**Hand-over after the visit to the phone test laboratory**

They measure how much radio energy a phone puts into a head. They need a six-axis arm on its own bench that dips a field probe into liquid-filled phantoms. Other laboratories have asked too: plan for 30 sets a year.

**Given parts**
- Probe: 350 mm long, 12 mm across, with an amplifier 54 mm across plugged on top.
- Upright head phantom: 300 mm high on a 240 mm flange, open at the crown.
- Flat box phantom: 218 x 200 x 180 mm.
- Tool face: ISO 9409-1-31.5-4-M5.
- Their controller stands apart and feeds the arm by one power and one signal cable.

**What it must do**
- Carry 2 kg at the tool face.
- Reach ear level inside the head and the floor of the flat phantom without moving either.
- Turn a quarter circle between them within 2 s.
- Return the probe tip to within 0.1 mm.
- Stay up over a phantom when the power fails.
- Hold a compact phone, 45 to 55 mm wide and up to 100 mm long, at either ear (touching, and tilted 15° away) and under the flat phantom.
- Keep metal at least 50 mm from the phone.

**Limits**
- Floor space 1.5 x 1.5 m with the arm parked, slack leads included.
- Arm no more than 45 kg, as two people lift it on; everything together 120 kg.
- The head's opening no higher than 1.4 m, for pouring.
- Operators lean on the table: allow 500 N on its front edge.
- Dry indoor laboratory.

**Money and making**

Aim for a shop cost of €15,000 a set, without controller, probe and phantoms. We are a small machine builder. Thirty sets won't pay for moulds or dies, and one fitter builds each arm, so he must be able to reach every screw and change a belt without cutting a lead.

---

**Where the probe has to go**

The amplifier must pass the end of the forearm, so the probe hangs 140 mm to the side of the last axis. That leaves 140 − 27 − 72 = 41 mm between amplifier and forearm. The tip lies 370 mm below the wrist centre, and 275 mm of probe is free below its holder, enough for the 180 mm box under a 15 mm table top.

Links of 250 mm, then 130 up and 250 along, reach 521 mm from the shoulder axis to the wrist centre. The shoulder axis is 100 mm ahead of the waist, so the reach from the waist is 621 mm. The floor of the flat phantom needs the wrist about 440 mm from the waist; ear level in the head needs about 410 mm from the shoulder axis.

**Two phantoms round one corner**

With the phantoms on opposite sides of the arm, table and stand would measure 999 + 789 = 1,788 mm in line, too long for the room. I put them a quarter turn apart: the head 523 mm ahead of the waist, the flat phantom 555 mm to the side.

**Motors beside the joints**

A motor in line with the shoulder reducer is the simple layout. The 150 W motor is 118 mm long and the reducer about 55, so they need 173 mm in a fork 148 mm wide, with no room for the harness. The motors of the first five joints therefore lie beside their axes and drive by 3 mm pitch belts. Strain wave reducers follow, as backlash would show at the tip. The first four are hollow units with their own crossed-roller bearings. The last two joints use small cup sets.

The load cases put 2 kg at the probe, √(85² + 140²) = 164 mm from the wrist centre. Link masses are estimates.

- Waist: about 3.6 kg m² brought to 150°/s in 0.4 s takes 24 N m. The drive gives (0.255 x 2 − 0.15) x 100 x 0.8 = 29.
- Shoulder: 13 N m from the load and 39 from 15 kg of links make 52, against 66 rated.
- Elbow: 9 + 14 = 23 N m, against 24. This is the tightest joint.
- Roll and pitch: about 3.5 N m each, against 8.5 and 7.8.
- Flange: 2 x 9.81 x 0.14 = 2.7 N m, against 6.5.

The elbow motor turns fastest: 30 rpm x 187 = 5,600 rpm, under its limit of 6,000.

At shoulder and elbow the reducer's bearing sets the axis. A 50 x 65 mm ball bearing supports the other cheek, and its hub centres itself before it is screwed tight, so the two don't fight.

**Links from patterns, covers from the printer**

The upper arm fits in a block of 390 x 140 x 114 mm. In aluminium that is 17 kg, most of it chips. The cost aim decides for sand casting: base, shoulder, upper arm, elbow block and forearm are A356, milled mainly where something seats. At the upper arm's waist, the shoulder's 157 N m peak gives less than 3 N/mm².

Hubs, carriers and bearing caps are turned from 6061. The covers are printed in ABS, filled, sanded and painted, as 30 sets can't carry moulds. Motor plates and the hatch under the base are laser-cut steel. Motors, reducers, belts, pulleys and bearings are bought.

**One harness through six joints**

The harness rises through the hollow waist drive, 16 mm thick in a 24 mm sleeve. It crosses shoulder and elbow along their axes on the side away from the belts, then twists inside the roll joint, 13 mm thick in a 15 mm bore. Clips, and a bush in the roll joint, grip it on each side of these joints and keep movement off the plugs. The last motor's leads lie in a coil beside the wrist, which winds like a clock spring.

The waist and roll belts surround the harness. It therefore parts at plugs in the base and under the rear cover, and a new belt passes over the free ends.

**Stopping safely**

Spring-closed brakes hold waist, shoulder, elbow, roll and pitch. The shoulder's holds 0.48 x 213 = 102 N m, against 52, the elbow's 0.32 x 187 = 60, against 23, and the pitch joint's 0.32 x 1.5 x 80 = 38, against 3.5. Without a brake, roll would leave 3.5 N m to friction, which changes with grease and wear; its brake holds 0.32 x 2.4 x 50 = 38. The power plug has only one pole to spare, so this brake shares the two of the pitch brake. It sits 130 mm above the elbow's axis, but only about 40 mm out from it where the elbow is loaded most, and adds less than 0.1 N m there. Rubber or urethane stops lie one to two degrees past the limits of the first five joints. I estimate 17 J and 9 kN for a full-speed overrun at the waist, still to be tested.

The wrist has no room for a sixth brake. With the flange's axis level, the probe, amplifier and holder (0.31 kg at 140 mm) and their arm (0.18 kg at 78 mm) turn it with 57 kg mm, or 0.56 N m. Only friction holds them when the power fails, and it changes with grease and wear, so this need is missed. A steel plate of 1.16 kg at 50 mm on the other side would balance them. Under the probe arm, though, it would meet the forearm 4° before the wrist's limit, and the head's crown as the shoulder swings forward. Before release, a counterweight that keeps clear of both, with the whole tool within 2 kg, or room for a small brake has to be worked out. The model has neither.

The arm also swings over the table that operators lean on: stretched out, its wrist moves at 2.6 x 0.62 = 1.6 m/s. Nothing yet stops it before someone comes within reach, so this need is missed. Before release it needs safety laser scanners at two opposite corners of the bench, at added cost, that stop the drives through the controller. The drives' stopping time, the depth of field that follows from it and the scanners' places on the bench have to be worked out. Whether the room has space for their field must still be checked. The model doesn't have the scanners.

**A bench without metal near the phone**

A metal frame would put conductors round the phantoms and cost more than timber. Stand and table are pine and plywood, the phone holders acrylic and acetal, with nylon screws beside the phone. The nearest steel to a phone at the ear is in the deck, about 100 mm below.

One holder serves both ears: the head turns round on two pins, and the holder slides and swivels to suit. The vice swings on arcs struck about the ear, with 30° of travel for touch and tilt. Under the flat phantom, a second vice stands on a scissor jack.

The stand is 820 mm high, which puts the crown at 1,234. Its feet are 346 mm apart across. To resist 157 N m alone, it would need 157 / (9.81 x 0.173) = 93 kg centred over them. Three ties therefore join it to the table, and they also keep the flat phantom in place. Disc springs under the arm's bolts keep them tight as the wood shrinks.

The table's posts stand at the back, so the lower phone fixture is open to the front. A 500 N lean at one end of the front edge, 384 mm ahead of them, can put all its 192 N m into one post. That is 3.4 N/mm² in its clear length, against a bending strength of 16 for even the low C16 grade of softwood.

**Building and servicing it**

The base is built first with its drive, then turntable and shoulder. The upper arm, with the elbow drive aboard, is lowered into the shoulder fork. The shoulder reducer then goes in from the side as a cartridge. Elbow, forearm and wrist follow, then harness and covers. The waist belt is tightened from below, through a hatch and an opening in the stand top. The encoders' backup cell changes from outside.

**Check against the brief**

- 2 kg payload: to be tested. By these estimates the rated torques cover it, but the elbow has only 1 N m to spare; weigh the links on the first arm.
- Reach into both phantoms: met. The table's window leaves the probe 148 x 98 mm of travel.
- Quarter turn in 2 s: 1.0 s calculated, to be tested.
- 0.1 mm return: to be tested. Timber moves with humidity, so positions may need teaching again.
- Power failure: the braked joints hold. Missed at the flange, which relies on friction in poses where the probe's weight turns it, until it is balanced or braked.
- People within the arm's reach: missed, until the laser scanners are worked out.
- Phone sizes and positions: met; the vices take 40 to 65 mm, and are open at both ends for the length.
- Metal distance: met, about 100 mm.
- Tool face: met, with four M5 threads on a 31.5 mm circle, a 40 h8 rim and a 20 H7 bore.
- Controller connection: met, one power and one signal connector.
- Floor space: met, about 1.35 x 1.36 m.
- Mass: met by estimate, 37 kg for the arm and about 111 kg in all: 99 kg dry, and about 12 kg of liquid in full phantoms. Weigh the first set filled, and lighten the bench if it is over.
- Opening height: met, 1.23 m.
- Dry indoor laboratory: met; the timber is varnished or painted, the sheet steel zinc-plated.
- 500 N lean: the posts carry it. The screwed and dowelled bracket joints and the bolted joints at the posts' feet must be worked out for a lean at one end before release, then tested.
- Belt change without cutting leads: met, though two belts need the harness unplugged, and the waist's also needs the arm lifted off its stand.
- Reaching every screw: planned into the order of assembly, to be tested on the first arm.
- €15,000: not costed; quotes for drives, castings and bench must settle it before release. Castings without dies, printed covers and the timber bench serve it; the laser scanners count against it.

One limit stays with the controller: with the wrist bent far, the offset probe can meet the arm, so it must block those poses.

design.py (build123d, millimetres) builds the pieces and their assembly, and ends with product, the parts list, where each made piece names the folder of its shop programs. Its other words: bodies: what moves as one, the first standing still; joins: how the copies of a body hold; joints: a tree, each at 0 in the pose drawn; couples: gears, screws, belts and cables; cables: drawn only; order: each copy with the way it comes from, and how far; show: about six seconds of the product at work; yearly: how many are made in a year; spec: the ratings, loads, sizes and flows of such a product; drives: what moves each axis; tools: tool points with their payload; tolerances: datums, sizes and fits that matter, by piece. Part 1 of 6:

FILE: design.py
"""SAR probe positioning arm: six axes, 2 kg, on its wooden bench with the head phantom."""
import math
from bisect import bisect
from collections import namedtuple
from functools import cache
from itertools import accumulate, combinations

from build123d import *

# ---------------------------------------------------------------- axes and pose
STAND_H = 820  # mounting face above the floor
J2_X, J2_Z = 100, 350  # shoulder axis from the middle of the mounting face
UPPER_ARM, ELBOW_OFFSET, FOREARM, WRIST = 250, 130, 250, 85
LEAN, RISE = 11, 6  # the upper arm leans forward, the forearm rises; the flange looks straight down
J3_NOW, J5_NOW = 90 - LEAN - RISE, 90 + RISE  # J3 grows as the elbow folds; at 90 the forearm is square to the upper arm
J1_LIMIT, J2_LIMITS, J3_LIMITS, J4_LIMIT, J5_LIMIT, J6_LIMIT = 160, (-45, 135), (50, 170), 160, 120, 200
OVERTRAVEL, J3_OVERTRAVEL, J4_OVERTRAVEL = 2, 1, 1  # the padded stops of J1 and J2, that of J3 and that of J4 lie this far past the limits

BASE = Pos(0, 0, STAND_H)  # base and shoulder: z is J1
UPPER = BASE * Pos(J2_X, 0, J2_Z) * Rot(0, LEAN, 0)  # y is J2, z runs to J3
ELBOW = UPPER * Pos(0, 0, UPPER_ARM) * Rot(0, -LEAN - RISE, 0)  # y is J3, x along the forearm
FORE = ELBOW * Pos(0, 0, ELBOW_OFFSET)  # x is J4
HAND = FORE * Pos(FOREARM, 0, 0) * Rot(0, 180 + RISE, 0)  # y is J5, z is J6 and runs to the flange

# ---------------------------------------------------------------- skin
# A row is a section from (xa, za) to (xb, zb) in the side view, its half width, and how full it is (2: an ellipse).
# An end is the depth over which the skin closes
DRAFT = 1.2
COLUMN_R, SEAM_Z, SEAM_GAP = 107.5, 174, 1.5
SHOULDER_ROWS = [(-COLUMN_R, SEAM_Z, COLUMN_R, SEAM_Z, COLUMN_R, 2), (-COLUMN_R, 205, COLUMN_R, 200, COLUMN_R, 2), (-107, 245, 107, 222, 108, 2.4), (-100, 287, 108, 240, 108, 3),
                 (-76, 322, 114, 256, 108, 3.8), (-37, 351, 125, 267, 108, 4.5), (6, 386, 137, 273, 108, 5), (51, 421, 149, 279, 108, 5)]
SHOULDER_END = (86, 94)
SEAM_X = 104  # the forearm begins here
ARM_H = 48  # half height of elbow housing and forearm
HOUSING_W, HOUSING_X = 66, 34.5  # half width and rear face of the elbow housing
FULL = 3.5
HOUSING_ROWS = [(x, -ARM_H, x, ARM_H, HOUSING_W, FULL) for x in (HOUSING_X, SEAM_X - SEAM_GAP)]
REAR_ROWS = [(x, high, x, low, w, n) for x, low, high, w, n in ((HOUSING_X, -ARM_H, ARM_H, HOUSING_W, FULL), (-40, -ARM_H, ARM_H, HOUSING_W, FULL), (-100, -50, 45, 63, 3.3), (-142, -47, 41, 57, 3))]
REAR_END = (36, 30)
FOREARM_ROWS = [(x, -h, x, h, w, n) for x, h, w, n in ((SEAM_X, ARM_H, HOUSING_W, FULL), (122, ARM_H, 72, 3.6), (150, ARM_H, 77, 4), (220, 47, 77, 4), (268, 46, 77, 4), (297, 45, 74, 4))]
FOREARM_END = (25, 58)
EGG_A, EGG_B, EGG_TILT, EGG_X = 101, 85, 32, 2  # the oval of the elbow fork: half axes, tilt, centre ahead of J3
EGG_DEPTH = 26  # depth of its covers
HEAD_R, WAIST = 70, 49  # upper arm: radius of its ends, half of its waist

# ---------------------------------------------------------------- shop sizes
UP, DOWN = (Align.CENTER, Align.CENTER, Align.MIN), (Align.CENTER, Align.CENTER, Align.MAX)
X, Y, Z = Vector(1, 0, 0), Vector(0, 1, 0), Vector(0, 0, 1)
FLIP = Rot(180, 0, 0)
SLOPE = math.tan(math.radians(DRAFT))
PITCH = {3: 0.5, 4: 0.7, 5: 0.8, 6: 1, 8: 1.25, 10: 1.5}
TAP_DRILL = {3: 2.5, 4: 3.3, 5: 4.2, 6: 5, 8: 6.8}
CLEAR = {3: 3.4, 4: 4.5, 5: 5.5, 6: 6.6, 8: 9, 10: 12}
SINK = {3: 6, 4: 8, 5: 9.5, 6: 11, 8: 15}  # counterbores for cap screws
CAP_HEAD = {3: (5.5, 2.5), 4: (7, 3), 5: (8.5, 4), 6: (10, 5), 8: (13, 6), 10: (16, 8)}  # ISO 4762: head, key
LEAD = 0.5  # lead-in of bores and spigots
FIT, WIDE_FIT, GLUE = 0.02, 0.08, 0.04  # what a spigot's radius is under its bore's; the same over 110 across; a glued seat's
TIGHT, SNUG = 0.01, 0.004  # what a pressed seat's radius is over or under its bearing's; the same for miniature bearings
CLOSE = 0.005  # what a spigot's radius is under its bore's at the registers of the wrist's reducers
ORIGIN_D, ORIGIN_DEPTH = 3.5, 5  # reamed holes that line up across each joint; a setting pin through them gives the encoder its origin
FLAT = 0.5  # depth of the flats that set screws bear on
SKIN = 3  # wall of the covers
CAST_R = 3  # inside corners of the castings
EDGE_BREAK = 0.5  # their cut edges, where a hand meets them


def at(point, normal, along=None):
    """A place on a face: z stands out of it."""
    return Location(Plane(point, x_dir=along or (Y if abs(Vector(normal).X) > 0.9 else X), z_dir=normal))


def ring(place, circle, count, z=0, start=0):
    return [place * Rot(0, 0, start + 360 * k / count) * Pos(circle / 2, 0, z) for k in range(count)]


def grid(place, dx, dy, z=0):
    return [place * Pos(i * dx / 2, j * dy / 2, z) for i, j in ((1, 1), (-1, 1), (-1, -1), (1, -1))]


def lifted(places, z):
    return [place * Pos(0, 0, z) for place in places]


def placed(frame, places, z=0):
    return [frame * place * Pos(0, 0, z) for place in places]


def seen_from(place, places):
    return [place.inverse() * p for p in places]


def polar(r, angle, y=0):
    """A point of the side view, at an angle from +x toward +z."""
    return Vector(r * math.cos(math.radians(angle)), y, r * math.sin(math.radians(angle)))


# ---------------------------------------------------------------- bought drive parts
Unit = namedtuple("Unit", "flange thick circle count screw body depth face bore shaft out out_circle out_count out_screw end end_d end_circle")
UNIT_25 = Unit(115, 9, 102, 12, 4, 90, 27.5, 21, 29, 35, 76, 57, 12, 4, -33.5, 42, 35.5)  # hollow strain wave reducers; z = 0 is the flange's seat
UNIT_20 = Unit(95, 8, 84, 12, 3, 74, 25.5, 19, 21, 26, 62, 46, 8, 4, -31.5, 34, 27.5)
UNIT_17 = Unit(84, 7, 74, 12, 3, 64, 28.5, 20, 19, 24, 54, 40, 12, 3, -35.5, 32, 25.5)
OUT_THREAD, END_THREAD = 1.5, 4.5  # depth of the threads in their output, in diameters; in their input
OUT_RECESS, OUT_RECESS_DEPTH, OUT_SPIGOT, OUT_GRIP = 2.5, 2, 1.5, 11  # the recess round the shaft, which centres the link by a spigot; metal under the output screws of J1 and J2
SPLINE_D, SPLINE_W, SPLINE_CIRCLE, CUP_PD = 50, 6, 44, 35.56  # cup set 14; z = 0 is the circular spline's face toward the cup
CUP_L, CUP_BOSS, CUP_BORE, CUP_CIRCLE, CUP_FLOOR = 18.5, 23, 11, 17, 3
WAVE_HUB, WAVE_L, WAVE_SET = 14.6, 4.3, -2.3  # the wave generator's hub points into the cup; its set screws
CUP_SCREW, CUP_HOLE, CUP_CLOSE = 4, 4.5, 4.3  # size 14 takes six M4; their holes in the cup, and in the rings beside it
Motor = namedtuple("Motor", "stator brake shaft flats")  # lengths; the shaft, and where its two flats begin
MOTOR_150, MOTOR_80, MOTOR_40B, MOTOR_40, MOTOR_40S = Motor(72, 28, 8, 4), Motor(46, 28, 8, 4), Motor(38, 28, 6, 4), Motor(38, 0, 6, 4), Motor(38, 0, 6, 17)  # z = 0 is the flange's face
FRAME, MOTOR_FLANGE, MOTOR_PILOT, MOTOR_CIRCLE, SHAFT_L, ENCODER_L = 40, 5, 30, 45, 25, 18
POWER_SOCKET, ENCODER_SOCKET = (8, 8), (10, 5)  # neither plug goes into the other's socket
SOCKET_DEPTH, SOCKET_OFF, PLUG, PLUG_H = 4, 6, 11, 6
BELT_PITCH, BELT_W, BELT_BACK, BELT_LAND = 3, 9, 0.8, 0.38  # HTD 3M
BELT_TOOTH = ((0.35, 1.15), (0.85, 0.6), (1, 0))
GROOVE_DEPTH, GROOVE_FLANK = 1.28, ((0.95, 0.55), (1.07, 0.15), (1.4, -0.1))  # HTD 3M pulley groove: half width and depth where its flank begins, and round its tip
PULLEY_HUB, PULLEY_FLANGE, PULLEY_FACE = 7.5, 1.2, 10.3  # motor pulleys
PULLEY_MID = PULLEY_HUB + PULLEY_FLANGE + PULLEY_FACE / 2
DRIVEN_W, DRIVEN_RECESS = 12, 3  # driven pulleys: width, recess in each face
BELT_OUT = 17  # from a motor's flange to the middle of its belt
PLATE_L, PLATE_W, PLATE_T, PLATE_R = 42, 66, 4, 12  # motor plate
PLATE_SLOTS, PLATE_SHIFT = (22, 52), 2  # its slots, and how far it slides each way
WINDOW_L, WINDOW_W, WINDOW_R = 48, 43, 5.5  # where a motor passes a wall
Stop = namedtuple("Stop", "d high foot screw")  # urethane on a steel bush
# An overrun at full speed with the rated load brings 17 J and 9 kN to the stop of J1, 13 J and 9 kN to that of J2, and 6 J and 4 kN to that of J3; each gives 4 to 5 mm. The rubber pads are 90 Shore A.
FORK_BUMPER = Stop(24, 14, 11, 8)  # J3
BUFFER_D, BUFFER_H, BUFFER_STUD = 30, 15, (8, 10)  # J2
BUMPER_R, BUMPER_PLAY, ORIGIN_R = 58, 0.75, 52  # the circle that the stop of J3 runs on, its play in the slot; the circle of the origin holes of J2 and J3
STOP_BLOCK, STOP_BLOCK_GRIP = (9, 8, 10), 7  # J4: cut from key steel 10 x 8; metal under its screw's head
BLOCK_PAD_OUT, BLOCK_PAD_GAP = 11, 0.3  # the rubber round it: how far it reaches outward from the screw, its gap to the reducer
STOP_PIN, STOP_PIN_IN = (5, 16), 9  # the hardened dowel that strikes it
THIN_BEARING, THIN_SHOULDER, ROLLER_BEARING = (50, 65, 7), 55, (25, 41, 8)
INPUT_BEARING, TIP_BEARING = (8, 16, 5), (4, 9, 4)
CLIP_W, CLIP_T = 12, 1.4  # P-clips; the wall of the nylon one
LINED_T, LINED_LEGS = 2, (9, 1.2)  # those of steel, DIN 3016: the band with its rubber; width and thickness of its two legs
CLIP_SIZES = {15: 16, 13: 15, 11: 14, 9: 13, 2: 6}  # leads in a bundle: the clip that squeezes it
BASE_BUNDLE, ARM_BUNDLE, ELBOW_BUNDLE, J4_BUNDLE, WRIST_BUNDLE = CLIP_SIZES.values()
Inline = namedtuple("Inline", "body nose")  # in-line plugs, slim enough to be drawn through grommet and sleeves beside the other leads
POWER_INLINE, ENCODER_INLINE, INLINE_L, INLINE_NOSE = Inline((8, 7), (6, 5)), Inline((8, 4.5), (6.5, 3.5)), 12, 6
INLINE_HOLE, INLINE_FLANGE, INLINE_BACK, INLINE_BARB = (12, 9), 1.5, 14, 0.6  # their sockets snap into a bracket
ANGLE_T, PLUG_BRACKET = 2, (18, 45, 34)  # foot, leg, width
PLUG_WAYS, PLUG_BRACKET_SCREWS = [at((0, y, z), -X) for z in (37, 25, 13) for y in (-8, 8)], [at((12, y, 0), -Z) for y in (-8, 8)]
LUG_T, LUG_L, LOCK_WASHER = 0.8, 13, (4.1, 7.6, 0.9)  # ring lugs of the bonding lead; their washers, DIN 127, pressed flat

Belt = namedtuple("Belt", "teeth driven driver")
J1_BELT, J2_BELT, J3_BELT, J4_BELT, J5_BELT = Belt(89, 60, 30), Belt(135, 64, 30), Belt(121, 56, 30), Belt(60, 48, 20), Belt(90, 30, 20)


def clipped(d):
    """The middle of a bundle over the face that its clip is on."""
    return LINED_T + d / 2


def clip_screw(d):
    """From the middle of a P-clip to its screw."""
    return Pos(d / 2 + 8, 0, 0)


def pitch_r(teeth):
    return teeth * BELT_PITCH / (2 * math.pi)


def span(belt):
    """The distance between the pulleys' axes, and the slant of the runs."""
    r1, r2, centres = pitch_r(belt.driven), pitch_r(belt.driver), belt.teeth * BELT_PITCH / 3
    for _ in range(30):
        slant = math.asin((r1 - r2) / centres)
        centres = (belt.teeth * BELT_PITCH - r1 * (math.pi + 2 * slant) - r2 * (math.pi - 2 * slant)) / (2 * math.cos(slant))
    return centres, slant


Stage = namedtuple("Stage", "belt motor plate driver driven rotor")


def stage(axis, belt, z, way, out=BELT_OUT):
    """The places of a belt drive that lies at z on a reducer's axis, with its motor toward +x and the shaft pointing that way along z. The pulleys are turned into mesh."""
    centres, slant = span(belt)
    turn, run = FLIP if way < 0 else Location(), centres * math.cos(slant)
    driven = math.degrees(math.pi / 2 - slant + BELT_PITCH / 2 / pitch_r(belt.driven))
    driver = math.degrees(math.pi / 2 - slant - (BELT_PITCH / 2 - run) % BELT_PITCH / pitch_r(belt.driver))
    motor = axis * Pos(centres, 0, z - way * out) * turn
    pulley = axis * Pos(centres, 0, z) * Rot(0, 0, driver) * turn
    return Stage(axis * Pos(0, 0, z), motor, motor * Pos(0, 0, PLATE_T), pulley * Pos(0, 0, -PULLEY_MID), axis * Rot(0, 0, driven), pulley * Pos(0, 0, -out))


def sockets(motor):
    """The power and the encoder socket, on the motor's +y side; a braked motor has the first on its brake, and that of J6 the second on its back, under the wrist cap."""
    back = -motor.stator - motor.brake - ENCODER_L
    return [at((SOCKET_OFF, FRAME / 2, -motor.stator - motor.brake / 2 if motor.brake else 16 - motor.stator), Y),
            at((SOCKET_OFF, 0, back), -Z) if motor == MOTOR_40S else at((-SOCKET_OFF, FRAME / 2, back + ENCODER_L / 2 + 2), Y)]


# ---------------------------------------------------------------- base
FOOT, FOOT_T, FOOT_R, FOOT_PITCH, FOOT_PAD, RELIEF = 230, 24, 16, 190, 37, 6  # four pads; the relief between them takes the floor plate
BASE_WALL, BASE_TOP, DECK_T = 12, SEAM_Z - SEAM_GAP, 11
J1_SEAT = SEAM_Z - UNIT_25.face
DECK_Z = J1_SEAT - 2
RIM_R = 99.5
BOX_X, BOX_W, BOX_H, BOX_WALL, BOX_R = -150, 128, 104, 8, 1.5  # connector box
PANEL = at((BOX_X, 0, 57), -X, -Y)
PANEL_L, PANEL_W, PANEL_T, PANEL_WINDOW = 120, 90, 3, (96, 72, 8)
PANEL_SCREWS = grid(PANEL, 109, 70)
CONNECTOR_D, CONNECTOR_FLANGE, CONNECTOR_HOLES, CABLE_PLUG_L = 27, 34, 26, 62
CONNECTORS = [PANEL * Pos(x, -9, PANEL_T) for x in (-30, 30)]  # power, signals
POWER_KEYS, SIGNAL_KEYS = (0, 120), (0, 180)  # each takes only its own cable
AIR_PITCH, AIR_BLOCK, AIR_EAR = 7, 16, 12  # four-way coupling for the 4 mm air lines
AIR_INLET = PANEL * Pos(0, -9, PANEL_T) * Rot(0, 0, 90)
BATTERY = PANEL * Pos(0, 24, PANEL_T)  # a closed holder, whose cap is outside
HOLDER_D, HOLDER_IN, HOLDER_OUT, HOLDER_HOLES = 18, 48, 8, 30
EARTH_BAR, EARTH_BAR_SIZE, EARTH_PITCH, EARTH_FIXINGS = PANEL * Pos(0, -30.5, 0) * FLIP, (78, 8, 10), 7, 68
EARTH_WAYS = [Pos(EARTH_PITCH * (k - 3.5), 0, EARTH_BAR_SIZE[2]) for k in range(8)]  # the connector's earth, six motors, the bonding lead
FLOOR_T, FLOOR_ARM, FLOOR_REACH = 3, 152, 220
FLOOR_SCREWS = grid(at((0, 0, RELIEF), -Z), 132, 180)
BOARD_L, BOARD_W, BOARD_T, BOARD_HOLES, STANDOFF = 60, 84, 1.6, (52, 76), 6
BOARD = Pos(-104, 0, RELIEF + STANDOFF)
BOARD_PLUGS = [(x, y) for x in (20, 5) for y in (-22, 0, 22)]  # the encoders of J1 to J6
BOARD_TRUNK, BOARD_CELL = (-21, -10), (-21, 23)
BASE_CLIP = at((10, -52, RELIEF), Z, -Y)  # holds the harness on the floor plate, at the start of the loop that takes the twist of J1
BASE_PLUGS = at((-44, 18, RELIEF), Z, -X)  # the bracket of the in-line plugs
FOOT_BOLTS = grid(Pos(0, 0, FOOT_T), FOOT_PITCH, FOOT_PITCH)
FOOT_DOWELS, FOOT_DOWEL = [at((FOOT_PITCH / 2 + 9, y * (FOOT_PITCH / 2 + 9), 0), -Z) for y in (1, -1)], (6, 24)
J1_UNIT = Pos(0, 0, J1_SEAT)
J1_DRIVE = stage(J1_UNIT * Rot(0, 0, 90), J1_BELT, UNIT_25.end - DRIVEN_RECESS, 1)
BELT_HATCH = at((0, span(J1_BELT)[0], RELIEF - FLOOR_T), -Z)  # under the J1 motor, so that its belt is tightened with the arm on its stand
BELT_WINDOW, BELT_HATCH_SIZE, BELT_HATCH_T, BELT_HATCH_SCREWS = (72, 54, 8), (96, 64, 6), 1, 84
J1_ORIGIN = Rot(0, 0, -78) * Pos(92, 0, 0)  # at J1 = 0
J1_PADS, J1_PAD = [J1_DRIVE.plate * Pos(0, way * (PLATE_SLOTS[1] / 2 + 1)) * FLIP for way in (1, -1)], (34, 11, 4)  # they carry the motor plate
SEAT_PAD, FOOT_BOSS = UNIT_25.flange + 4, 22
STOP_RIB = ((66, 4), (103, 8.5))  # the stop of J1, cast between deck and rim at the back: distance from the axis and half thickness, at each end
RIB_PAD, RIB_PAD_T, RIB_PAD_Z = (61, 93), 15, DECK_Z + 5  # the rubber round it, from and to; its flanks lie flat on the striker

# ---------------------------------------------------------------- shoulder
CHEEK_IN, CHEEK_OUT = 66, 74  # both forks
SHOULDER_WALL = 10
TABLE_R, TABLE_T = 101, 12  # turntable
LEDGE_Z = SEAM_Z + 2 * TABLE_T
TABLE_SCREWS = [Rot(0, 0, way * 90 + turn) * Pos(94, 0, LEDGE_Z) for way in (1, -1) for turn in (-25, 0, 25)]
TABLE_DOWEL = Rot(0, 0, 102) * Pos(94, 0, SEAM_Z + TABLE_T)
J1_STRIKER, STRIKER_SIZE, STRIKER_POCKET, STRIKER_SINK = at((78, 0, 0), -Z), (34, 16, 20), (40, 16.1, 3), 3  # a block of bright steel, h11, let into the turntable's underside
STRIKER_SCREWS = [Pos(r, 0, TABLE_T) for r in (67, 80)]
J1_SLEEVE = (27, 24, 36, 3, 78, 10)  # cable sleeve: outside, bore, flange, its thickness, length, seat
J2_AXIS = Vector(J2_X, 0, J2_Z)
J2_BELT_TURN = 212
J2_SEAT = -CHEEK_OUT - BELT_OUT + DRIVEN_RECESS - UNIT_25.end
J2_UNIT = at(J2_AXIS + Y * J2_SEAT, Y, polar(1, J2_BELT_TURN))
J2_DRIVE = stage(J2_UNIT, J2_BELT, UNIT_25.end - DRIVEN_RECESS, -1)
CARRIER_D, CARRIER_FLANGE, CARRIER_T, CARRIER_CIRCLE, CARRIER_GRIP = 116, 140, 10, 128, 4.6
CARRIER_FACE = at(J2_AXIS - Y * CHEEK_OUT, -Y, polar(1, J2_BELT_TURN))
CARRIER_L = CHEEK_OUT + J2_SEAT
HUB_PILOT, HUB_FLANGE, HUB_T, HUB_BORE, HUB_CIRCLE = 66, 88, 5, 42, 77  # idle hubs of J2 and J3
HUB_SCREWS = ring(Location(), HUB_CIRCLE, 8, 0, 22.5)
HUB_FLOAT = 0.2  # the reducer sets the axis, within 0.19 of the cheek's bore: the hub centres itself on its bearing, and is then screwed tight
J2_HUB = at(J2_AXIS + Y * CHEEK_OUT, Y, Z)  # x is the upper arm's way at J2 = 0
J2_ORIGIN = J2_HUB * Pos(-ORIGIN_R, 0, 0)  # at J2 = 0
SADDLE_W, SADDLE_LEAN = 80, 7  # the room that the upper arm swings in: its two floors lie this far from J2, and lean in as the arm's flanks do
SADDLE_FLOORS = (90 - J2_LIMITS[0] - SADDLE_LEAN, 90 - J2_LIMITS[1] + SADDLE_LEAN)
BUFFER_OUT, BUFFER_Y = 55, -27  # a buffer on each floor meets the upper arm in line with its web, close beside the reducer's bearing
J2_STOPS = [at(J2_AXIS + polar(SADDLE_W, a + way * 90, BUFFER_Y) + polar(BUFFER_OUT, a), polar(-1, a + way * 90), Y) for a, way in zip(SADDLE_FLOORS, (1, -1))]
HAND_HOLE, HAND_HOLE_D = at((-6, CHEEK_OUT, 260), Y), 80
SHOULDER_COVER_SCREWS = ((-54, 220), (54, 220), (14, 363), (68, 267))
HARNESS_TURN = 40  # the harness climbs the far cheek at this slant
SHOULDER_CLIP = at(J2_AXIS + polar(-94, HARNESS_TURN, CHEEK_OUT), Y, polar(1, HARNESS_TURN + 90))
SHOULDER_LUG = SHOULDER_CLIP * Pos(-22, 0, 0) * Rot(0, 0, 90)
COVER_FOOT = 5  # under the head of a cover screw

# ---------------------------------------------------------------- upper arm
RIM_Y, ARM_Y, ARM_PARTING = 57, 64, -26  # the casting's faces, the covers' faces
WEB = (-31, -24)
POCKET_R, POCKET_WAIST, RIM_BORE, RIM_RELIEF = 57.5, 41.5, 119, 14
RIM_INSET = (RIM_Y - ARM_PARTING) * SLOPE
J2_OUT = at((0, J2_SEAT, 0), Y, Z)
J3_SEAT = -15.5
J3_UNIT = at((0, J3_SEAT, UPPER_ARM), Y, -Z)
J3_DRIVE = stage(J3_UNIT, J3_BELT, UNIT_20.end - DRIVEN_RECESS, -1)
CAP_R, CAP_T, CAP_SPIGOT, CAP_CIRCLE, CAP_SINK, CAP_LIP, CAP_FLOAT = 68, 7.5, 1.5, 127.5, 6.8, 61.5, 0.5  # bearing caps
CAP_SLIDE = 0.015  # what the bore's radius is over the bearing's
CAP_DOWEL, CAP_DOWEL_L, CAP_DOWEL_IN = Rot(0, 0, 112) * Pos(CAP_CIRCLE / 2, 0, 0), 16, 10  # hardened; it clocks the cap, and takes the stop's torque at J3
CAPS = [at((0, RIM_Y, 0), Y, Z), at((0, -RIM_Y, UPPER_ARM), -Y, -Z)]  # J2, J3
HATCH_L, HATCH_GAP = 62, 0.3  # the middle of each side comes off with the arm in its forks, for the J3 motor and belt
END_COVER_SCREWS, RING_COVER_SCREWS = ([(x, UPPER_ARM / 2 + z) for x in (-47, 47)] for z in (-46, 46))
HATCH_SCREWS = [(x, UPPER_ARM / 2 + z) for x in (-45, 45) for z in (-22, 22)]
ARM_COVERS, ARM_COVER_FOOT = [Location(), Pos(0, 0, UPPER_ARM) * FLIP], 3.8
HARNESS_Y, HARNESS_ENTRY = 45, 17  # the harness runs straight to the axis of J3, at this angle beside the motor
ARM_CLIPS = [at((30, 18, 84), Y, -X), at(Z * UPPER_ARM + polar(68, HARNESS_ENTRY - 90, HARNESS_Y - clipped(ELBOW_BUNDLE)), Y, polar(-1, HARNESS_ENTRY))]
ARM_POSTS = [(ARM_CLIPS[0] * Pos(15, 0, 0), (40, 10, 4)), (ARM_CLIPS[1] * Pos(9, 0, 0), (28, 10, 4))]
ARM_LUG = ARM_CLIPS[0] * Pos(30, 0, 0) * Rot(0, 0, 90)

# ---------------------------------------------------------------- elbow
LIFT = Pos(0, 0, ELBOW_OFFSET)
ELBOW_WALL, BULKHEAD_T = 5, 10
EGG_DRAFT = CHEEK_OUT * SLOPE
HOOD_R, HOOD_X, HOOD_Z, HOOD_SLANT, NECK_X, NECK_W = 73, HOUSING_X + 2, 62, 18.5, 84, 58  # the hood over the upper arm's end, whose floor clears the folded arm with the stop crushed, and the neck above it
J3_MID = sum(J3_LIMITS) / 2 - 180 + HARNESS_ENTRY  # where the harness comes from in the middle of the range
J3_OUT = at((0, J3_SEAT, 0), Y, polar(1, J3_MID))
OUT_HUB_D, OUT_HUB_BORE, OUT_HUB_FLANGE, OUT_HUB_T, OUT_HUB_CIRCLE, OUT_HUB_WEB, OUT_HUB_GRIP = 68, 56, 92, 7, 80, 7, 4.2
OUT_HUB_L = CHEEK_OUT - J3_SEAT - UNIT_20.face
OUT_HUB_WINDOW = (2, 26)  # how far it ends before the axis, and its width: the hub swings through its range without touching the harness
OUT_HUB_FACE = at((0, CHEEK_OUT, 0), Y, polar(1, J3_MID))
J3_HUB = at((0, -CHEEK_OUT, 0), -Y, X)
SLOT_HALF, SLOT_PAD = FORK_BUMPER.d / 2 + BUMPER_PLAY, 5  # a rubber pad this thick lines each round end of the stop's slot
SLOT_PAST = J3_OVERTRAVEL + math.degrees((SLOT_PAD - BUMPER_PLAY) / BUMPER_R)
J3_SLOT = (J3_LIMITS[0] - 180 - SLOT_PAST, J3_LIMITS[1] - J3_LIMITS[0] + 2 * SLOT_PAST)
J3_STOPS = [J3_HUB * Rot(0, 0, end) * Pos(BUMPER_R, 0, CHEEK_IN - CHEEK_OUT) * Rot(0, 0, turn) for end, turn in ((J3_SLOT[0], 90), (sum(J3_SLOT), -90))]
J3_ORIGIN = J3_HUB * Pos(0, ORIGIN_R, 0)  # at J3 = 90
DUCT_R, DUCT_TURN, DUCT, GROMMET_WALL = 85.5, 51, (26, 12, 5.5), 1.5  # where the harness enters the hood
DUCT_FACE = at(polar(DUCT_R, DUCT_TURN, CHEEK_OUT), Y, polar(1, DUCT_TURN + 90))
EGG_SCREWS = [(polar(72, a).X, polar(72, a).Z) for a in (115, 208, 14)]
J4_SINK = 2  # how far its output reaches into the forearm
J4_SEAT = SEAM_X + J4_SINK - UNIT_17.face
J4_UNIT = at((J4_SEAT, 0, 0), X, -Y)
J4_DRIVE = stage(J4_UNIT, J4_BELT, UNIT_17.end - DRIVEN_RECESS, 1)
J4_RECESS = 85
J4_STOP = J4_UNIT * Rot(0, 0, 180) * Pos(UNIT_17.circle / 2, 0, UNIT_17.thick)  # on a screw of the reducer's flange; x points outward
SHELF_L = 16  # of the shelves that carry the motor plate and the posts
POST_AF, POST_L, POST_THREAD = 8, 160, 13
POSTS = [at((HOUSING_X, 0, z), -X) for z in (32, -35)]
HARNESS_SIDE = 42.5  # the harness runs back along the housing here, and turns onto the axis of J4
BRACKET, BRACKET_SIZE, BRACKET_T = at((HOUSING_X, 33, clipped(ELBOW_BUNDLE)), Z, -X), (132, 25, 34), 3  # foot, leg, width; clips and plugs hang under its long foot
BRACKET_SCREWS = [BRACKET * at((BRACKET_T, y, 19), X) for y in (8, -8)]
ELBOW_CLIP, J4_CLIP = (at((x, HARNESS_SIDE, BRACKET.position.Z), -Z, -Y) for x in (17, -90))
REAR_PLUGS = at((-38, 30, BRACKET.position.Z), -Z)  # the bracket of the in-line plugs, between those clips
J4_ORIGIN = (52, 14)  # y and z at J4 = 0
LEAD_CLIP = at((REAR_ROWS[-1][0] - REAR_END[0] + 0.1, -18, -3), -X, Y)

# ---------------------------------------------------------------- forearm and wrist
FORK_IN, FORK_OUT, COLLAR_X = 36.5, 44, 114
FORK_WEB, DRIVER_HOLE = (175, 181), 48  # the fork's back wall; the hole in it through which the screws of J4 are driven
FOREARM_WALL = 5
BAY = at(((COLLAR_X + FORK_WEB[0]) / 2, FORK_OUT, 0), Y, X)  # opening on the far side
BAY_SIZE, BAY_DEPTH = (FORK_WEB[0] - COLLAR_X, 80, 10.5), 68  # a finger passes beside the motor to its plugs
J4_SLEEVE, J4_SLEEVE_SEAT, J4_SLEEVE_NECK = (17.4, 15, 28, 2, 76, 6), at((COLLAR_X, 0, 0), X), 23
BUSH = (13.4, 19, 6.5)  # grips the harness in the sleeve's mouth, so that the twist of J4 doesn't reach the plugs
J4_STRIKER = at((SEAM_X, -UNIT_17.circle / 2, 0), -X)  # in line with the near wall
PAD_SIZE, PAD_T = (66, 95, 5), 4  # stop pad of J5; it covers the corners of the fork's back wall, and the wrist meets it a degree past its limits
PAD = at((FORK_WEB[1], 0, 0), X, Y)
PAD_SCREWS = grid(PAD, 40, 56)
FOREARM_COVER_SCREWS = ((186, 31), (186, -31), (302, 0))
FOREARM_CLIP = at((188, FORK_OUT, 8), Y, Z)
FOREARM_LUG = at((219, FORK_OUT, 33), Y, polar(1, 205))
J5_ORIGIN = 30  # along and across the wrist, at J5 = 0
AIR_OUTLET = at((197, FORK_OUT, -13), Y, -Z)
WRIST_HUBS = [at((FOREARM, way * FORK_OUT, 0), Y * way, -X) for way in (-1, 1)]
WRIST_PILOT, WRIST_FLANGE, WRIST_T, WRIST_BORE, WRIST_CIRCLE = 58, 76, 5, 38, 67
BODY_X, BODY_Y, BODY_BACK, BODY_FRONT = 36, 34.5, -36, 38  # wrist body
BODY_POCKET, BODY_FLOOR, BODY_RECESS = (48, 42, 7.5), 26.5, 58
BODY_WINDOW, BODY_WINDOW_SIZE = at((7, BODY_FLOOR, -3), Y), (16, 38, 4.5)  # over the motor's power plug
LEAD_NOTCH, LEAD_NOTCH_SIZE = (SOCKET_OFF, -19), (16, 12, 4.5)  # the way of the encoder lead from the cap to that window, seen from the cap
WRIST_BRACKET, WRIST_BRACKET_SIZE = at((-6, BODY_FLOOR, 7), Y, -Z), (19, 22, 12)  # foot, leg, width; it reaches through the far hub, and holds the leads of J6
WRIST_BRACKET_SCREWS = [WRIST_BRACKET * Pos(x, 0, ANGLE_T) for x in (9, 15)]
WRIST_CLIP = WRIST_BRACKET * at((ANGLE_T, 0, 16), X) * clip_screw(WRIST_BUNDLE).inverse()
SHIM = (60, 64.8, 0.5)  # picked at assembly, so that the two hubs nip the wrist's bearings by 0.03 and hold it both ways
J5_UNIT = at((FOREARM, -BODY_FLOOR - CUP_L, 0), -Y, -X)
J5_OUT = at((0, -BODY_FLOOR - CUP_L, 0), -Y, X)
J5_COVER_R, J5_COVER_T, J5_COVER_GRIP, J5_RELIEF = 28, 7.5, 2.8, 1.5  # the relief keeps the cover off the rim of the cup
J5_PULLEY = (SPLINE_W + J5_COVER_T + 1, 11)  # where its teeth begin, their width
J5_BELT_Z = J5_PULLEY[0] + J5_PULLEY[1] / 2
J5_DRIVE = stage(J5_UNIT, J5_BELT, J5_BELT_Z, 1, J5_BELT_Z + BODY_FLOOR + CUP_L - FORK_OUT)
RING_T, RING_SPIGOT, RING_BORE, RING_WELL = 3.5, 7.5, 7, 5  # clamp rings of the cups; they are closed, and keep the grease in
# ISO 9409-1-31.5-4-M5
FLANGE_D, FLANGE_T, FLANGE_CIRCLE, FLANGE_THREAD, FLANGE_BORE, FLANGE_BORE_DEPTH, FLANGE_PIN, FLANGE_PIN_DEPTH = 40, 12, 31.5, 8, 20, 6, 5, 7
FLANGE_NECK, FLANGE_SOCKET, SPACER_T = 30, 3, 2.5
J6_BEARING_Z = WRIST - FLANGE_T - 3 - ROLLER_BEARING[2]
J6_UNIT = at((0, 0, J6_BEARING_Z - SPACER_T - CUP_L), -Z)
J6_MOTOR = Pos(0, 0, 24)
SPLINE_RECESS = 6.5
NOSE_R, NOSE_STEP, NOSE_FRONT, NOSE_GRIP = 33, 24.5, 79, 75.8
NOSE_SCREWS = [Rot(0, 0, a) * Pos(29, 0, 0) for a in (38, 142, 218, 322)]
SEAL, MOTOR_SEAL, SEAL_RING_T = (40, 47, 4), (6, 12, 4), 4.8  # the grease of J6 lies between these
J6_ORIGIN = Rot(0, 0, 20) * Pos(-29, 0, 0)  # at J6 = 0, through the probe arm
STOP_FLATS = 62  # across the flats of the seal cap, which meet the stop pad
WRIST_CAP_T = 8
WRIST_CAP_SCREWS = grid(at((0, 0, BODY_BACK), -Z), 57, 28)

# ---------------------------------------------------------------- tool
PROBE_X = -140
PROBE_D, PROBE_L, PROBE_TIP, PROBE_Z = 12, 350, (5.2, 10), 20
PROBE_PLUG, PROBE_COLLAR, PROBE_PLAY = 10, 17, 0.05  # its collar seats on the holder, and the knob turns it by a flat
TOOL_HUB, TOOL_W, TOOL_TOP, TOOL_BOTTOM, TOOL_STEP = 52, 40, 75, 95, -38
CHUCK_D, CHUCK_TOP, CHUCK_SPIGOT, CHUCK_SCREWS, CHUCK_SINK = 46, 34, 20, 32, 10
CHUCK_KNOB = at((PROBE_X, -CHUCK_D / 2, 64), -Y)
AMPLIFIER_D, AMPLIFIER_L, AMPLIFIER_Z, AMPLIFIER_NECK = 54, 56, -64, 17


# ---------------------------------------------------------------- bench
LEG, RAIL_W, RAIL_H, RAIL_Z = 70, 44, 60, 100  # pine; the middle of the low rails
PLY, TOP_T, PLATFORM_T, OVERHANG = 12, 15, 18, 4
FOOT_D, FOOT_H, FOOT_STUD, FOOT_INSERT = 40, 14, 30, (13, 20, 11.5)  # levelling feet M10
PEG_D, PEG_L, PEG_PITCH = 10, 50, 28  # beech dowels
WOOD_D, WOOD_L, WOOD_PILOT, SHORT_D, SHORT_L, SHORT_PILOT = 5, 50, 3.5, 4, 16, 2.8
RAIL_TOP = RAIL_Z + RAIL_H / 2
SIDE_RAIL_H, BED_BOLT_Z, BED_BOLT_L, BARREL = 90, 62, 130, (12, 30)  # a bolt and barrel nut draw each table post against its side rail
SPREADER, SPRING_STACK = (50, 4), (8.2, 20, 1, 6, 6.8)  # plate washers on wood; disc springs under the arm's nuts: bore, outside, sheet, number, fitted height
STAND_X, STAND_Y, FRAME_TOP = (-215, 745), 173, STAND_H - TOP_T  # the middles of the legs
STAND_MID, STAND_SIDE = sum(STAND_X) / 2, STAND_Y + LEG / 2
APRON_LINE, APRON_R, APRON_END = ((-175, 530), (696, 735)), 56, 756  # the slanted edge of the side frames
FRAME_SCREW_IN, FRAME_SCREW_Z = 12, (200, 440, 680)
HIGH_RAIL_Z, BEARER_Z = FRAME_TOP - RAIL_H / 2, FRAME_TOP - LEG / 2
DESK_X, DESK_Y, DESK_H = (-361, 315), (-960, -375), 965  # the front table: the middles of its blocks and posts
DESK_MID, DESK_TOP, DESK_FRONT, DESK_BACK = sum(DESK_X) / 2, DESK_H - TOP_T, -743, DESK_Y[1] + LEG / 2
DESK_W, DESK_APRON, GUSSET_Z = DESK_X[1] - DESK_X[0] + LEG + 2 * PLY, 105, 680
DESK_ARM_Z = DESK_TOP - LEG / 2
TANK, TANK_SIZE, TANK_RIM, TANK_WINDOW = Pos(DESK_MID, -555, DESK_TOP), (218, 200, 180), (22, 5), (160, 110, 12)  # flat phantom
TIE_X, TIE_Z, TIE_WASHER = (-120, 220), 770, (10.5, 30, 2.5)  # three ties make one frame of stand and table
PLASTIC_T, KNOB_D, KNOB_STUD = 12, 32, 25
SKULL = Pos(round(HAND.position.X - PROBE_X), 0, 934)  # the head phantom stands under the probe
SKULL_FLANGE, SKULL_T, SKULL_WALL, COLUMN_D, COLUMN_PITCH, COLUMN_THREAD = 240, 6, 2, 30, 156, 18
# height, half width, face, back of the head, nose or lips, hollow of the eyes
SKULL_ROWS = [(SKULL_T - 2, 100, -90, 94, 0, 0), (16, 82, -70, 82, 0, 0), (30, 66, -54, 74, 0, 0), (48, 59, -50, 70, 0, 0), (62, 59, -62, 70, 6, 0), (74, 62, -84, 71, 8, 0), (92, 67, -90, 74, 4, 0), (110, 71, -91, 80, 9, 0), (124, 74, -92, 86, 7, 0),
              (137, 76, -92, 92, 24, 0), (155, 78, -91, 98, 16, 3), (178, 80, -90, 102, 4, 10), (198, 80, -94, 104, 1, 1), (222, 79, -91, 102, 0, 0), (248, 73, -82, 94, 0, 0), (272, 61, -66, 78, 0, 0), (290, 45, -47, 56, 0, 0), (300, 27, -27, 30, 0, 0)]
SKULL_DECK, DECK_SLOT = (-120, 266, -180, 140), 16  # from and to in x and y; for the other ear the head is turned round, and the holder slid by this
DECK_SCREWS, DECK_SINK = grid(Location(), COLUMN_PITCH, COLUMN_PITCH), 6.5  # the deck stays on its columns by these
SKULL_SCREWS = ring(Location(), 220, 4)  # the head's own thumb screws
SKULL_PINS, SKULL_PIN_PLAY = [Pos(way * 104, 36) for way in (1, -1)], 0.05  # two pins in the deck; the flange has a hole and a slot for each ear
COLUMN_H = SKULL.position.Z - PLASTIC_T - STAND_H
HOLDER = SKULL * at((127, -130, 0), -Y, X)  # phone holder: the back of its cradle, clear of the widest phone; y is up
UPRIGHT = HOLDER * Pos(0, 0, PLASTIC_T)
EAR_POINT, MOUTH_SLOPE, CHEEK_TILT, TILT_RANGE = Vector(85, 8, 166), 27, -17, (-25, 5)
EAR = SKULL * Pos(EAR_POINT) * Rot(MOUTH_SLOPE, 0, 0)  # x is the axis through the ears, and -y runs to the mouth; the holder's two swivels meet here
UPRIGHT_W, UPRIGHT_H, UPRIGHT_SCREWS, HOLDER_KNOBS, HOLDER_TRAVEL = 60, 226, 36, (114, 200), 20
ARM_KNOB, ARM_PIN, SWIVEL_ARM_W, SWIVEL_ARM_T = (-72, EAR_POINT.Z), 30, 14, 20
SWIVEL_X, SWIVEL_R, SECTOR_SCREWS, SECTOR_END, TICK = 62, 22, (-24, -68), -92, 0.3
VICE_L, VICE_BED, VICE_LIP, VICE_X = 40, 28, 8, (-16, 24, 34)  # both stations: it takes a phone 40 to 65 wide by its edges, and is drawn empty and shut. x: moving jaw, fixed jaw, its back
VICE_SEAT, VICE_STUD, PIN_D, PIN_L, SHORT_PIN_L = (46, -47), 50, 6, 50, 20  # its underside and middle, from the ear; nylon pins
PIN_SEAT = PIN_D - 0.03  # reamed, where such a pin is pressed in
VICE_SCREWS, VICE_PINS, VICE_KNOB = [at((VICE_X[2], y, 7), X) for y in (10, -10)], [(21, y) for y in (13, -13)], (19, 0)
VICE_JAW = at((VICE_X[0], 0, 0), -X, Z)
THUMB, SHORT_THUMB, SLIDE_KNOB = (14, 6, KNOB_STUD), (14, 6, 16), (40, 5, 45)  # knurled M6 screws: head, its height, stud
FIXTURE = Pos(DESK_MID, -495, RAIL_TOP + PLATFORM_T)  # lower fixture: under the middle of its jack
FIXTURE_FOOT, FIXTURE_SLIDE, FIXTURE_BACK, FIXTURE_HOLE = (356, 405, 40, 18), (208, 370, 8, 30), 80, (108, -160)  # width, depth, corner, thickness
JACK_W, JACK_D, JACK_H, JACK_T, JACK_SCREWS, FIXTURE_BORE, FIXTURE_SINK = 190, 150, 104, 10, (150, 110), 13, 9
JACK = FIXTURE * Pos(0, 0, FIXTURE_FOOT[3] + FIXTURE_SLIDE[3])
MAST = JACK * at((0, JACK_D / 2 - PLASTIC_T, JACK_H), -Y, X)  # the face of the fixture's upright; y is up
MAST_H, MAST_SCREWS, DIAL_D, DIAL_Z, MAST_KNOBS = 350, (60, 300), 124, 260, ((-76, 337), (-26, 337))
BOOM_Z, BOOM_H, BOOM_REACH = 385, 36, MAST.position.Y - TANK.position.Y  # the boom holds the vice under the middle of the flat phantom
SLIDE_CLAMP, SLIDE_GUIDE, FIXTURE_PINS = -262, 30, [(-140, -40), (140, -40)]  # the slide's knob and its pin; the pins that place the foot on the platform
VICES = [EAR * Rot(0, 0, CHEEK_TILT) * at((*VICE_SEAT, 0), -X, -Z), MAST * at((0, BOOM_Z + 17, BOOM_REACH), Y, X)]

# ================================================================ helpers
def section(xa, za, xb, zb, w, n):
    """A full oval from a to b, 2 w wide along y; both halves lean in from y = 0 by the draft."""
    a, b = Vector(xa, 0, za), Vector(xb, 0, zb)
    half, way, edges = (b - a).length / 2, (b - a).normalized(), []
    lean = min(math.tan(math.radians(DRAFT)) * w, 0.6 * half)
    for high in (w, -w):
        turns = [k * math.pi / 400 for k in range(401)]
        rise = [math.sin(t) ** (2 / n) if 0 < k < 400 else 0 for k, t in enumerate(turns)]
        fine = [(a + b) / 2 + way * (half - lean * r) * math.copysign(abs(math.cos(t)) ** (2 / n), math.cos(t)) + Vector(0, high * r, 0) for t, r in zip(turns, rise)]
        run = [0, *accumulate((q - p).length for p, q in zip(fine, fine[1:]))]
        spots = [(bisect(run, s := run[-1] * k / 16) - 1, s) for k in range(1, 16)]
        points = [fine[0], *(fine[i] + (fine[i + 1] - fine[i]) * ((s - run[i]) / (run[i + 1] - run[i])) for i, s in spots), fine[-1]]
        ends = [(way * -lean + Vector(0, side * high, 0)).normalized() * (run[-1] / 16) for side in (1, -1)]
        edges.append(Edge.make_spline(points, ends, parameters=list(range(17)), scale=False))
    return Wire(edges)


def even(rows, count, steps=None):
    """Rows at even steps, on curves that pass through the given ones without overshoot."""
    steps = steps or [math.hypot(max(math.dist(a[:2], b[:2]), math.dist(a[2:4], b[2:4])), a[4] - b[4]) for a, b in zip(rows, rows[1:])]
    rates = [[(v - u) / h for u, v in zip(a, b)] for a, b, h in zip(rows, rows[1:], steps)]
    slopes = [rates[0], *([2 * p * q / (p + q) if p * q > 0 else 0 for p, q in zip(a, b)] for a, b in zip(rates, rates[1:])), rates[-1]]
    for i in range(count):
        s, k = i * sum(steps) / (count - 1), 0
        while k < len(steps) - 1 and s > steps[k]:
            s, k = s - steps[k], k + 1
        t, h = s / steps[k], steps[k]
        yield [(1 + 2 * t) * (1 - t) ** 2 * a + t * (1 - t) ** 2 * h * p + t * t * (3 - 2 * t) * b + t * t * (t - 1) * h * q for a, b, p, q in zip(rows[k], rows[k + 1], slopes[k], slopes[k + 1])]


def sculpt(rows, end=None, wall=0, past=1):
    """The smooth body through the rows, closed over the last if end is given. With wall: the room inside, which runs past open ends."""
    middles = [Vector(r[0] + r[2], 0, r[1] + r[3]) / 2 for r in rows]
    laid = []
    for k, (xa, za, xb, zb, w, n) in enumerate(rows):
        way = Vector(xb - xa, 0, zb - za).normalized()
        ahead = way.cross(Vector(0, 1, 0))
        ahead *= math.copysign(1, ahead.dot(middles[-1] - middles[0]))
        middle = middles[k] + ahead * past * bool(wall) * ((k == len(rows) - 1 and not end) - (k == 0))
        half = math.hypot(xb - xa, zb - za) / 2 - wall
        closing = (1, 0.99, 0.97, 0.93, 0.87, 0.8, 0.7, 0.6, 0.5, 0.4, 0.3, 0.2, 0.12) if end and k == len(rows) - 1 else (1,)
        for f in closing:
            out = math.sqrt(1 - f * f)
            centre, wide = (middle + ahead * (end[0] - wall) * out, end[1] + (w - end[1]) * math.sqrt(1 - out ** 2.5)) if f < 1 else (middle, w)
            a, b = centre - way * half * f, centre + way * half * f
            laid.append((a.X, a.Z, b.X, b.Z, wide - wall, n))
    return Solid.make_loft([section(*r) for r in (even(laid, 30) if end else laid)])


def block(x0, x1, y0, y1, z0, z1):
    return Solid.make_box(abs(x1 - x0), abs(y1 - y0), abs(z1 - z0), Plane((min(x0, x1), min(y0, y1), min(z0, z1))))


def side(y, x=0, z=0):
    """The side view at y: sketches on it have the link's x and z, and extrude toward -y."""
    return Plane((x, y, z), x_dir=(1, 0, 0), z_dir=(0, -1, 0))


def oval(y, inset=0):
    """The elbow fork's outline at y."""
    return Wire([side(y, EGG_X).location * Rot(0, 0, EGG_TILT) * Edge.make_ellipse(EGG_A - inset, EGG_B - inset)])


def dogbone(y, inset=0, head=HEAD_R, waist=WAIST):
    """The upper arm's outline at y: two round ends, joined by hollow arcs."""
    half = UPPER_ARM / 2
    hollow = (half ** 2 + waist ** 2 - head ** 2) / (2 * (head - waist))
    r = head - inset
    x, z = r * (hollow + waist) / (hollow + head), r * half / (hollow + head)
    points = [(x, z), (waist - inset, half), (x, UPPER_ARM - z), (0, UPPER_ARM + r), (-x, UPPER_ARM - z), (inset - waist, half), (-x, z), (0, -r), (x, z)]
    return Wire([Edge.make_three_point_arc(*[(u, y, v) for u, v in points[k:k + 3]]) for k in (0, 2, 4, 6)])


@cache
def shoulder_skin(wall=0):
    return sculpt(SHOULDER_ROWS, SHOULDER_END, wall)


@cache
def forearm_skin(wall=0):
    return sculpt(FOREARM_ROWS, FOREARM_END, wall)


@cache
def rear_skin(wall=0):
    return sculpt(REAR_ROWS, REAR_END, wall)


def egg_skin(wall=0):
    """The crowned cover of the elbow fork, from its rim on the cheek outward."""
    reach, rise = EGG_B - 12 - wall, EGG_DEPTH - wall
    fine = [(reach * (1 - math.cos(t) ** 0.62), rise * math.sin(t) ** 0.62) for t in (k * math.pi / 4000 for k in range(2000))]
    run = [0, *accumulate(math.dist(a, b) for a, b in zip(fine, fine[1:]))]
    rows = [fine[bisect(run, run[-1] * k / 16) - 1] for k in range(17)]
    return Solid.make_loft([oval(-CHEEK_OUT - high + bool(wall) * (high == 0), EGG_DRAFT + inset + wall) for inset, high in rows])

def turned(profile):
    """The half section of a round piece from its corners (radius, z); a third number chamfers that corner."""
    return Face(Wire.make_polygon([(r, 0, z) for r, z in chamfered(profile)]))


def chamfered(profile):
    points = []
    for k, (r, z, *chamfer_size) in enumerate(profile):
        for q in (profile[k - 1], profile[(k + 1) % len(profile)]) if chamfer_size else ():
            part = chamfer_size[0] / math.dist((r, z), q[:2])
            points.append((r + (q[0] - r) * part, z + (q[1] - z) * part))
        points += [] if chamfer_size else [(r, z)]
    return points


def holes(places, d, depth):
    """Plain holes, down from each place."""
    with Locations(*places):
        Cylinder(d / 2, depth, align=DOWN, mode=Mode.SUBTRACT)


def drilled(places, d, depth):
    """Blind holes that end in the drill's point."""
    point = Solid.revolve(turned([(0, 0), (d / 2, 0), (d / 2, -depth), (0, -depth - 0.3 * d)]), 360, Axis.Z)
    add([place * point for place in places], mode=Mode.SUBTRACT)


def tapped(places, d, depth):
    """Blind threads, with the core hole three pitches deeper."""
    holes(places, d, depth)
    holes(places, TAP_DRILL[d], depth + 3 * PITCH[d])


def seat(place, d, depth):
    """A fitting bore with its lead-in."""
    add(place * Solid.revolve(turned([(0, 0), (d / 2 + LEAD, 0), (d / 2, -LEAD), (d / 2, -depth), (0, -depth)]), 360, Axis.Z), mode=Mode.SUBTRACT)


def flats(d, z0, z1):
    """Two flats on a shaft, toward +x and +y."""
    add([Rot(0, 0, turn) * block(d / 2 - FLAT, d, -d, d, z0, z1) for turn in (0, 90)], mode=Mode.SUBTRACT)


def spigot_profile(unit):
    """The spigot that centres a link on a reducer's output; z = 0 lies on the output, which is below."""
    inner, outer = unit.shaft / 2 + 0.5, unit.shaft / 2 + OUT_RECESS - FIT
    return [(inner, -OUT_SPIGOT), (outer, -OUT_SPIGOT, LEAD), (outer, 0)]


def spigot(place, unit):
    """That spigot on a face, and the room of the shaft's end within it."""
    add(place * FLIP * Solid.revolve(turned([*spigot_profile(unit), (unit.shaft / 2 + 0.5, 0)]), 360, Axis.Z))
    holes([place], unit.shaft + 1, OUT_SPIGOT)


def pad(place, d, height):
    """A round cast boss that ends at the place, and widens toward its root."""
    with Locations(place):
        Cone(d / 2 + height * SLOPE, d / 2, height, align=DOWN)


def drafted(place, length, width, radius, height):
    """A cast block that ends at the place, and widens toward its root."""
    return Solid.make_loft([place * Pos(0, 0, -drop) * rounded(length + 2 * drop * SLOPE, width + 2 * drop * SLOPE, radius + drop * SLOPE) for drop in (0, height)], ruled=True)


def eased(room, way, radius=CAST_R):
    """A cast block or hollow with the corners rounded at the end that faces that way."""
    return room.fillet(radius, room.faces().sort_by(Axis((0, 0, 0), way))[-1].edges())


def faces_on(part, plane):
    return part.faces().filter_by(plane).filter_by(lambda face: abs(plane.to_local_coords(face.center()).Z) < 0.01)


def ledges(part, plane, half):
    """The ledges on the plane that the side covers stand against, beyond that half width."""
    return faces_on(part, plane).filter_by(lambda face: abs(face.center().Y) > half)


def rounded(length, width, radius):
    outline = Face.make_rect(length, width)
    return outline.fillet_2d(radius, outline.vertices()).outer_wire()


def prism(place, outline, depth):
    """What a cutter takes out, down from the place."""
    return place * Solid.extrude(Face(outline), (0, 0, -depth))


def bent_angle(size, thick):
    """A strip bent square at a radius of its thickness: the foot lies along x on z = 0, and the leg stands on x = 0."""
    foot, leg, wide = size
    with BuildPart() as strip:
        with BuildSketch(Plane.XZ) as edge:
            Polygon((0, 0), (foot, 0), (foot, thick), (thick, thick), (thick, leg), (0, leg), align=None)
            for corner, radius in ((thick, thick), (0, 2 * thick)):
                fillet(edge.vertices().sort_by_distance((corner, corner))[0], radius)
        extrude(amount=wide / 2, both=True)
    return strip.part


def arc_slot(start, sweep):
    """The outline of the slot that a stop bumper runs in."""
    half = SLOT_HALF
    spot = lambda r, a: Vector(r, 0).rotate(Axis.Z, a)
    end = lambda a, way: spot(BUMPER_R, a) + spot(half, a + way * 90)
    a, b, mid = start, start + sweep, start + sweep / 2
    points = [spot(BUMPER_R + half, a), spot(BUMPER_R + half, mid), spot(BUMPER_R + half, b), end(b, 1), spot(BUMPER_R - half, b), spot(BUMPER_R - half, mid), spot(BUMPER_R - half, a), end(a, -1), spot(BUMPER_R + half, a)]
    return Wire([Edge.make_three_point_arc(*points[k:k + 3]) for k in (0, 2, 4, 6)])


# ================================================================ bought parts
@cache
def make_cap_screw(d, length):
    head, key = CAP_HEAD[d]
    with BuildPart() as screw:
        revolve(turned([(0, -length), (d / 2, -length, 0.12 * d), (d / 2, 0), (head / 2, 0), (head / 2, d, 0.1 * d), (0, d)]), Axis.Z)
        with BuildSketch(Plane.XY.offset(d)):
            RegularPolygon(key / 2, 6, major_radius=False)
        extrude(amount=-0.55 * d, mode=Mode.SUBTRACT)
    return screw.part


@cache
def make_button_screw(d, length):
    head, high, key = 1.9 * d, 0.55 * d, {3: 2, 4: 2.5}[d]
    with BuildPart() as screw:
        revolve(turned([(0, -length), (d / 2, -length, 0.12 * d), (d / 2, 0), (head / 2, 0), (head / 2, 0.15 * high), (0.45 * head, 0.4 * high), (0.34 * head, 0.78 * high), (0.22 * head, high), (0, high)]), Axis.Z)
        with BuildSketch(Plane.XY.offset(high)):
            RegularPolygon(key / 2, 6, major_radius=False)
        extrude(amount=-0.6 * high, mode=Mode.SUBTRACT)
    return screw.part


@cache
def make_sunk_screw(d, length):
    with BuildPart() as screw:
        revolve(turned([(0, -length), (d / 2, -length, 0.1 * d), (d / 2, -0.62 * d), (1.12 * d, 0), (0, 0)]), Axis.Z)
        with BuildSketch():
            RegularPolygon({3: 2, 4: 2.5}[d] / 2, 6, major_radius=False)
        extrude(amount=-0.44 * d, mode=Mode.SUBTRACT)
    return screw.part


@cache
def make_set_screw(d, length):
    with BuildPart() as screw:
        revolve(turned([(0, -length), (d / 2, -length, 0.12 * d), (d / 2, 0), (0, 0)]), Axis.Z)
        with BuildSketch():
            RegularPolygon(d / 4, 6, major_radius=False)
        extrude(amount=-d / 2, mode=Mode.SUBTRACT)
    return screw.part


@cache
def make_washer(bore, outside, thick):
    with BuildPart() as washer:
        Cylinder(outside / 2, thick, align=UP)
        Hole(bore / 2)
    return washer.part


@cache
def make_dowel(d, length):
    with BuildPart() as pin:
        revolve(turned([(0, 0), (d / 2, 0, 0.1 * d), (d / 2, length, 0.1 * d), (0, length)]), Axis.Z)
    return pin.part


@cache
def make_nut(d, flats, high):
    with BuildPart() as nut:
        with BuildSketch():
            RegularPolygon(flats / 2, 6, major_radius=False)
        extrude(amount=high)
        revolve(turned([(d / 2, 0), (0.6 * flats, 0, 0.1 * flats), (0.6 * flats, high, 0.1 * flats), (d / 2, high)]), Axis.Z, mode=Mode.INTERSECT)
    return nut.part


@cache
def make_lock_nut(d, flats, high, top):
    with BuildPart() as nut:
        add(make_nut(d, flats, high))
        revolve(turned([(d / 2, high), (0.47 * flats, high), (0.4 * flats, top), (d / 2, top)]), Axis.Z)
    return nut.part


def make_heat_insert():
    with BuildPart() as insert:
        Cylinder(2.5, 6, align=DOWN)
        Hole(2)
    return insert.part


@cache
def make_standoff():
    with BuildPart() as standoff:
        with BuildSketch():
            RegularPolygon(2.75, 6, major_radius=False)
        extrude(amount=STANDOFF)
        Cylinder(1.5, FLOOR_T, align=DOWN)
        holes([Pos(0, 0, STANDOFF)], 3, STANDOFF - 1)
    return standoff.part


@cache
def make_reducer_housing(unit):
    """Circular spline, outer race and input cover."""
    with BuildPart() as case:
        revolve(turned([(unit.shaft / 2 + 0.45, -unit.depth), (unit.body / 2 - FIT, -unit.depth, 0.8), (unit.body / 2 - FIT, 0), (unit.flange / 2, 0), (unit.flange / 2, unit.thick), (unit.body / 2, unit.thick),
                        (unit.body / 2, unit.face - 1, 0.8), (unit.out / 2 + 0.45, unit.face - 1), (unit.out / 2 + 0.45, 2), (unit.shaft / 2 + 0.45, 2)]), Axis.Z)
        holes(ring(Location(), unit.circle, unit.count, unit.thick), unit.screw + 0.5, unit.thick)
    return case.part


@cache
def make_reducer_output(unit):
    """Flexspline and inner race."""
    with BuildPart() as disc:
        revolve(turned([(unit.shaft / 2 + 0.45, 2.3), (unit.out / 2, 2.3, LEAD), (unit.out / 2, unit.face, LEAD), (unit.shaft / 2 + 0.45, unit.face)]), Axis.Z)
        holes([Pos(0, 0, unit.face)], unit.shaft + 2 * OUT_RECESS, OUT_RECESS_DEPTH)
        holes(ring(Location(), unit.out_circle, unit.out_count, unit.face), unit.out_screw, OUT_THREAD * unit.out_screw)
    return disc.part


@cache
def make_reducer_input(unit):
    """Hollow shaft with the wave generator."""
    with BuildPart() as shaft:
        revolve(turned([(unit.bore / 2, unit.end), (unit.end_d / 2 - FIT, unit.end, LEAD), (unit.end_d / 2 - FIT, -unit.depth - 0.4), (unit.shaft / 2, -unit.depth - 0.4), (unit.shaft / 2, unit.face + 1, LEAD), (unit.bore / 2, unit.face + 1)]), Axis.Z)
        holes(ring(Pos(0, 0, unit.end) * FLIP, unit.end_circle, 6), 3, END_THREAD)
    return shaft.part


@cache
def make_circular_spline():
    with BuildPart() as spline:
        revolve(turned([(0.501 * CUP_PD, 0), (SPLINE_D / 2 - CLOSE, 0, 0.3), (SPLINE_D / 2 - CLOSE, SPLINE_W, 0.3), (0.501 * CUP_PD, SPLINE_W)]), Axis.Z)  # the fine teeth are drawn smooth
        holes(ring(Location(), SPLINE_CIRCLE, 6, SPLINE_W), 3.5, SPLINE_W)
    return spline.part
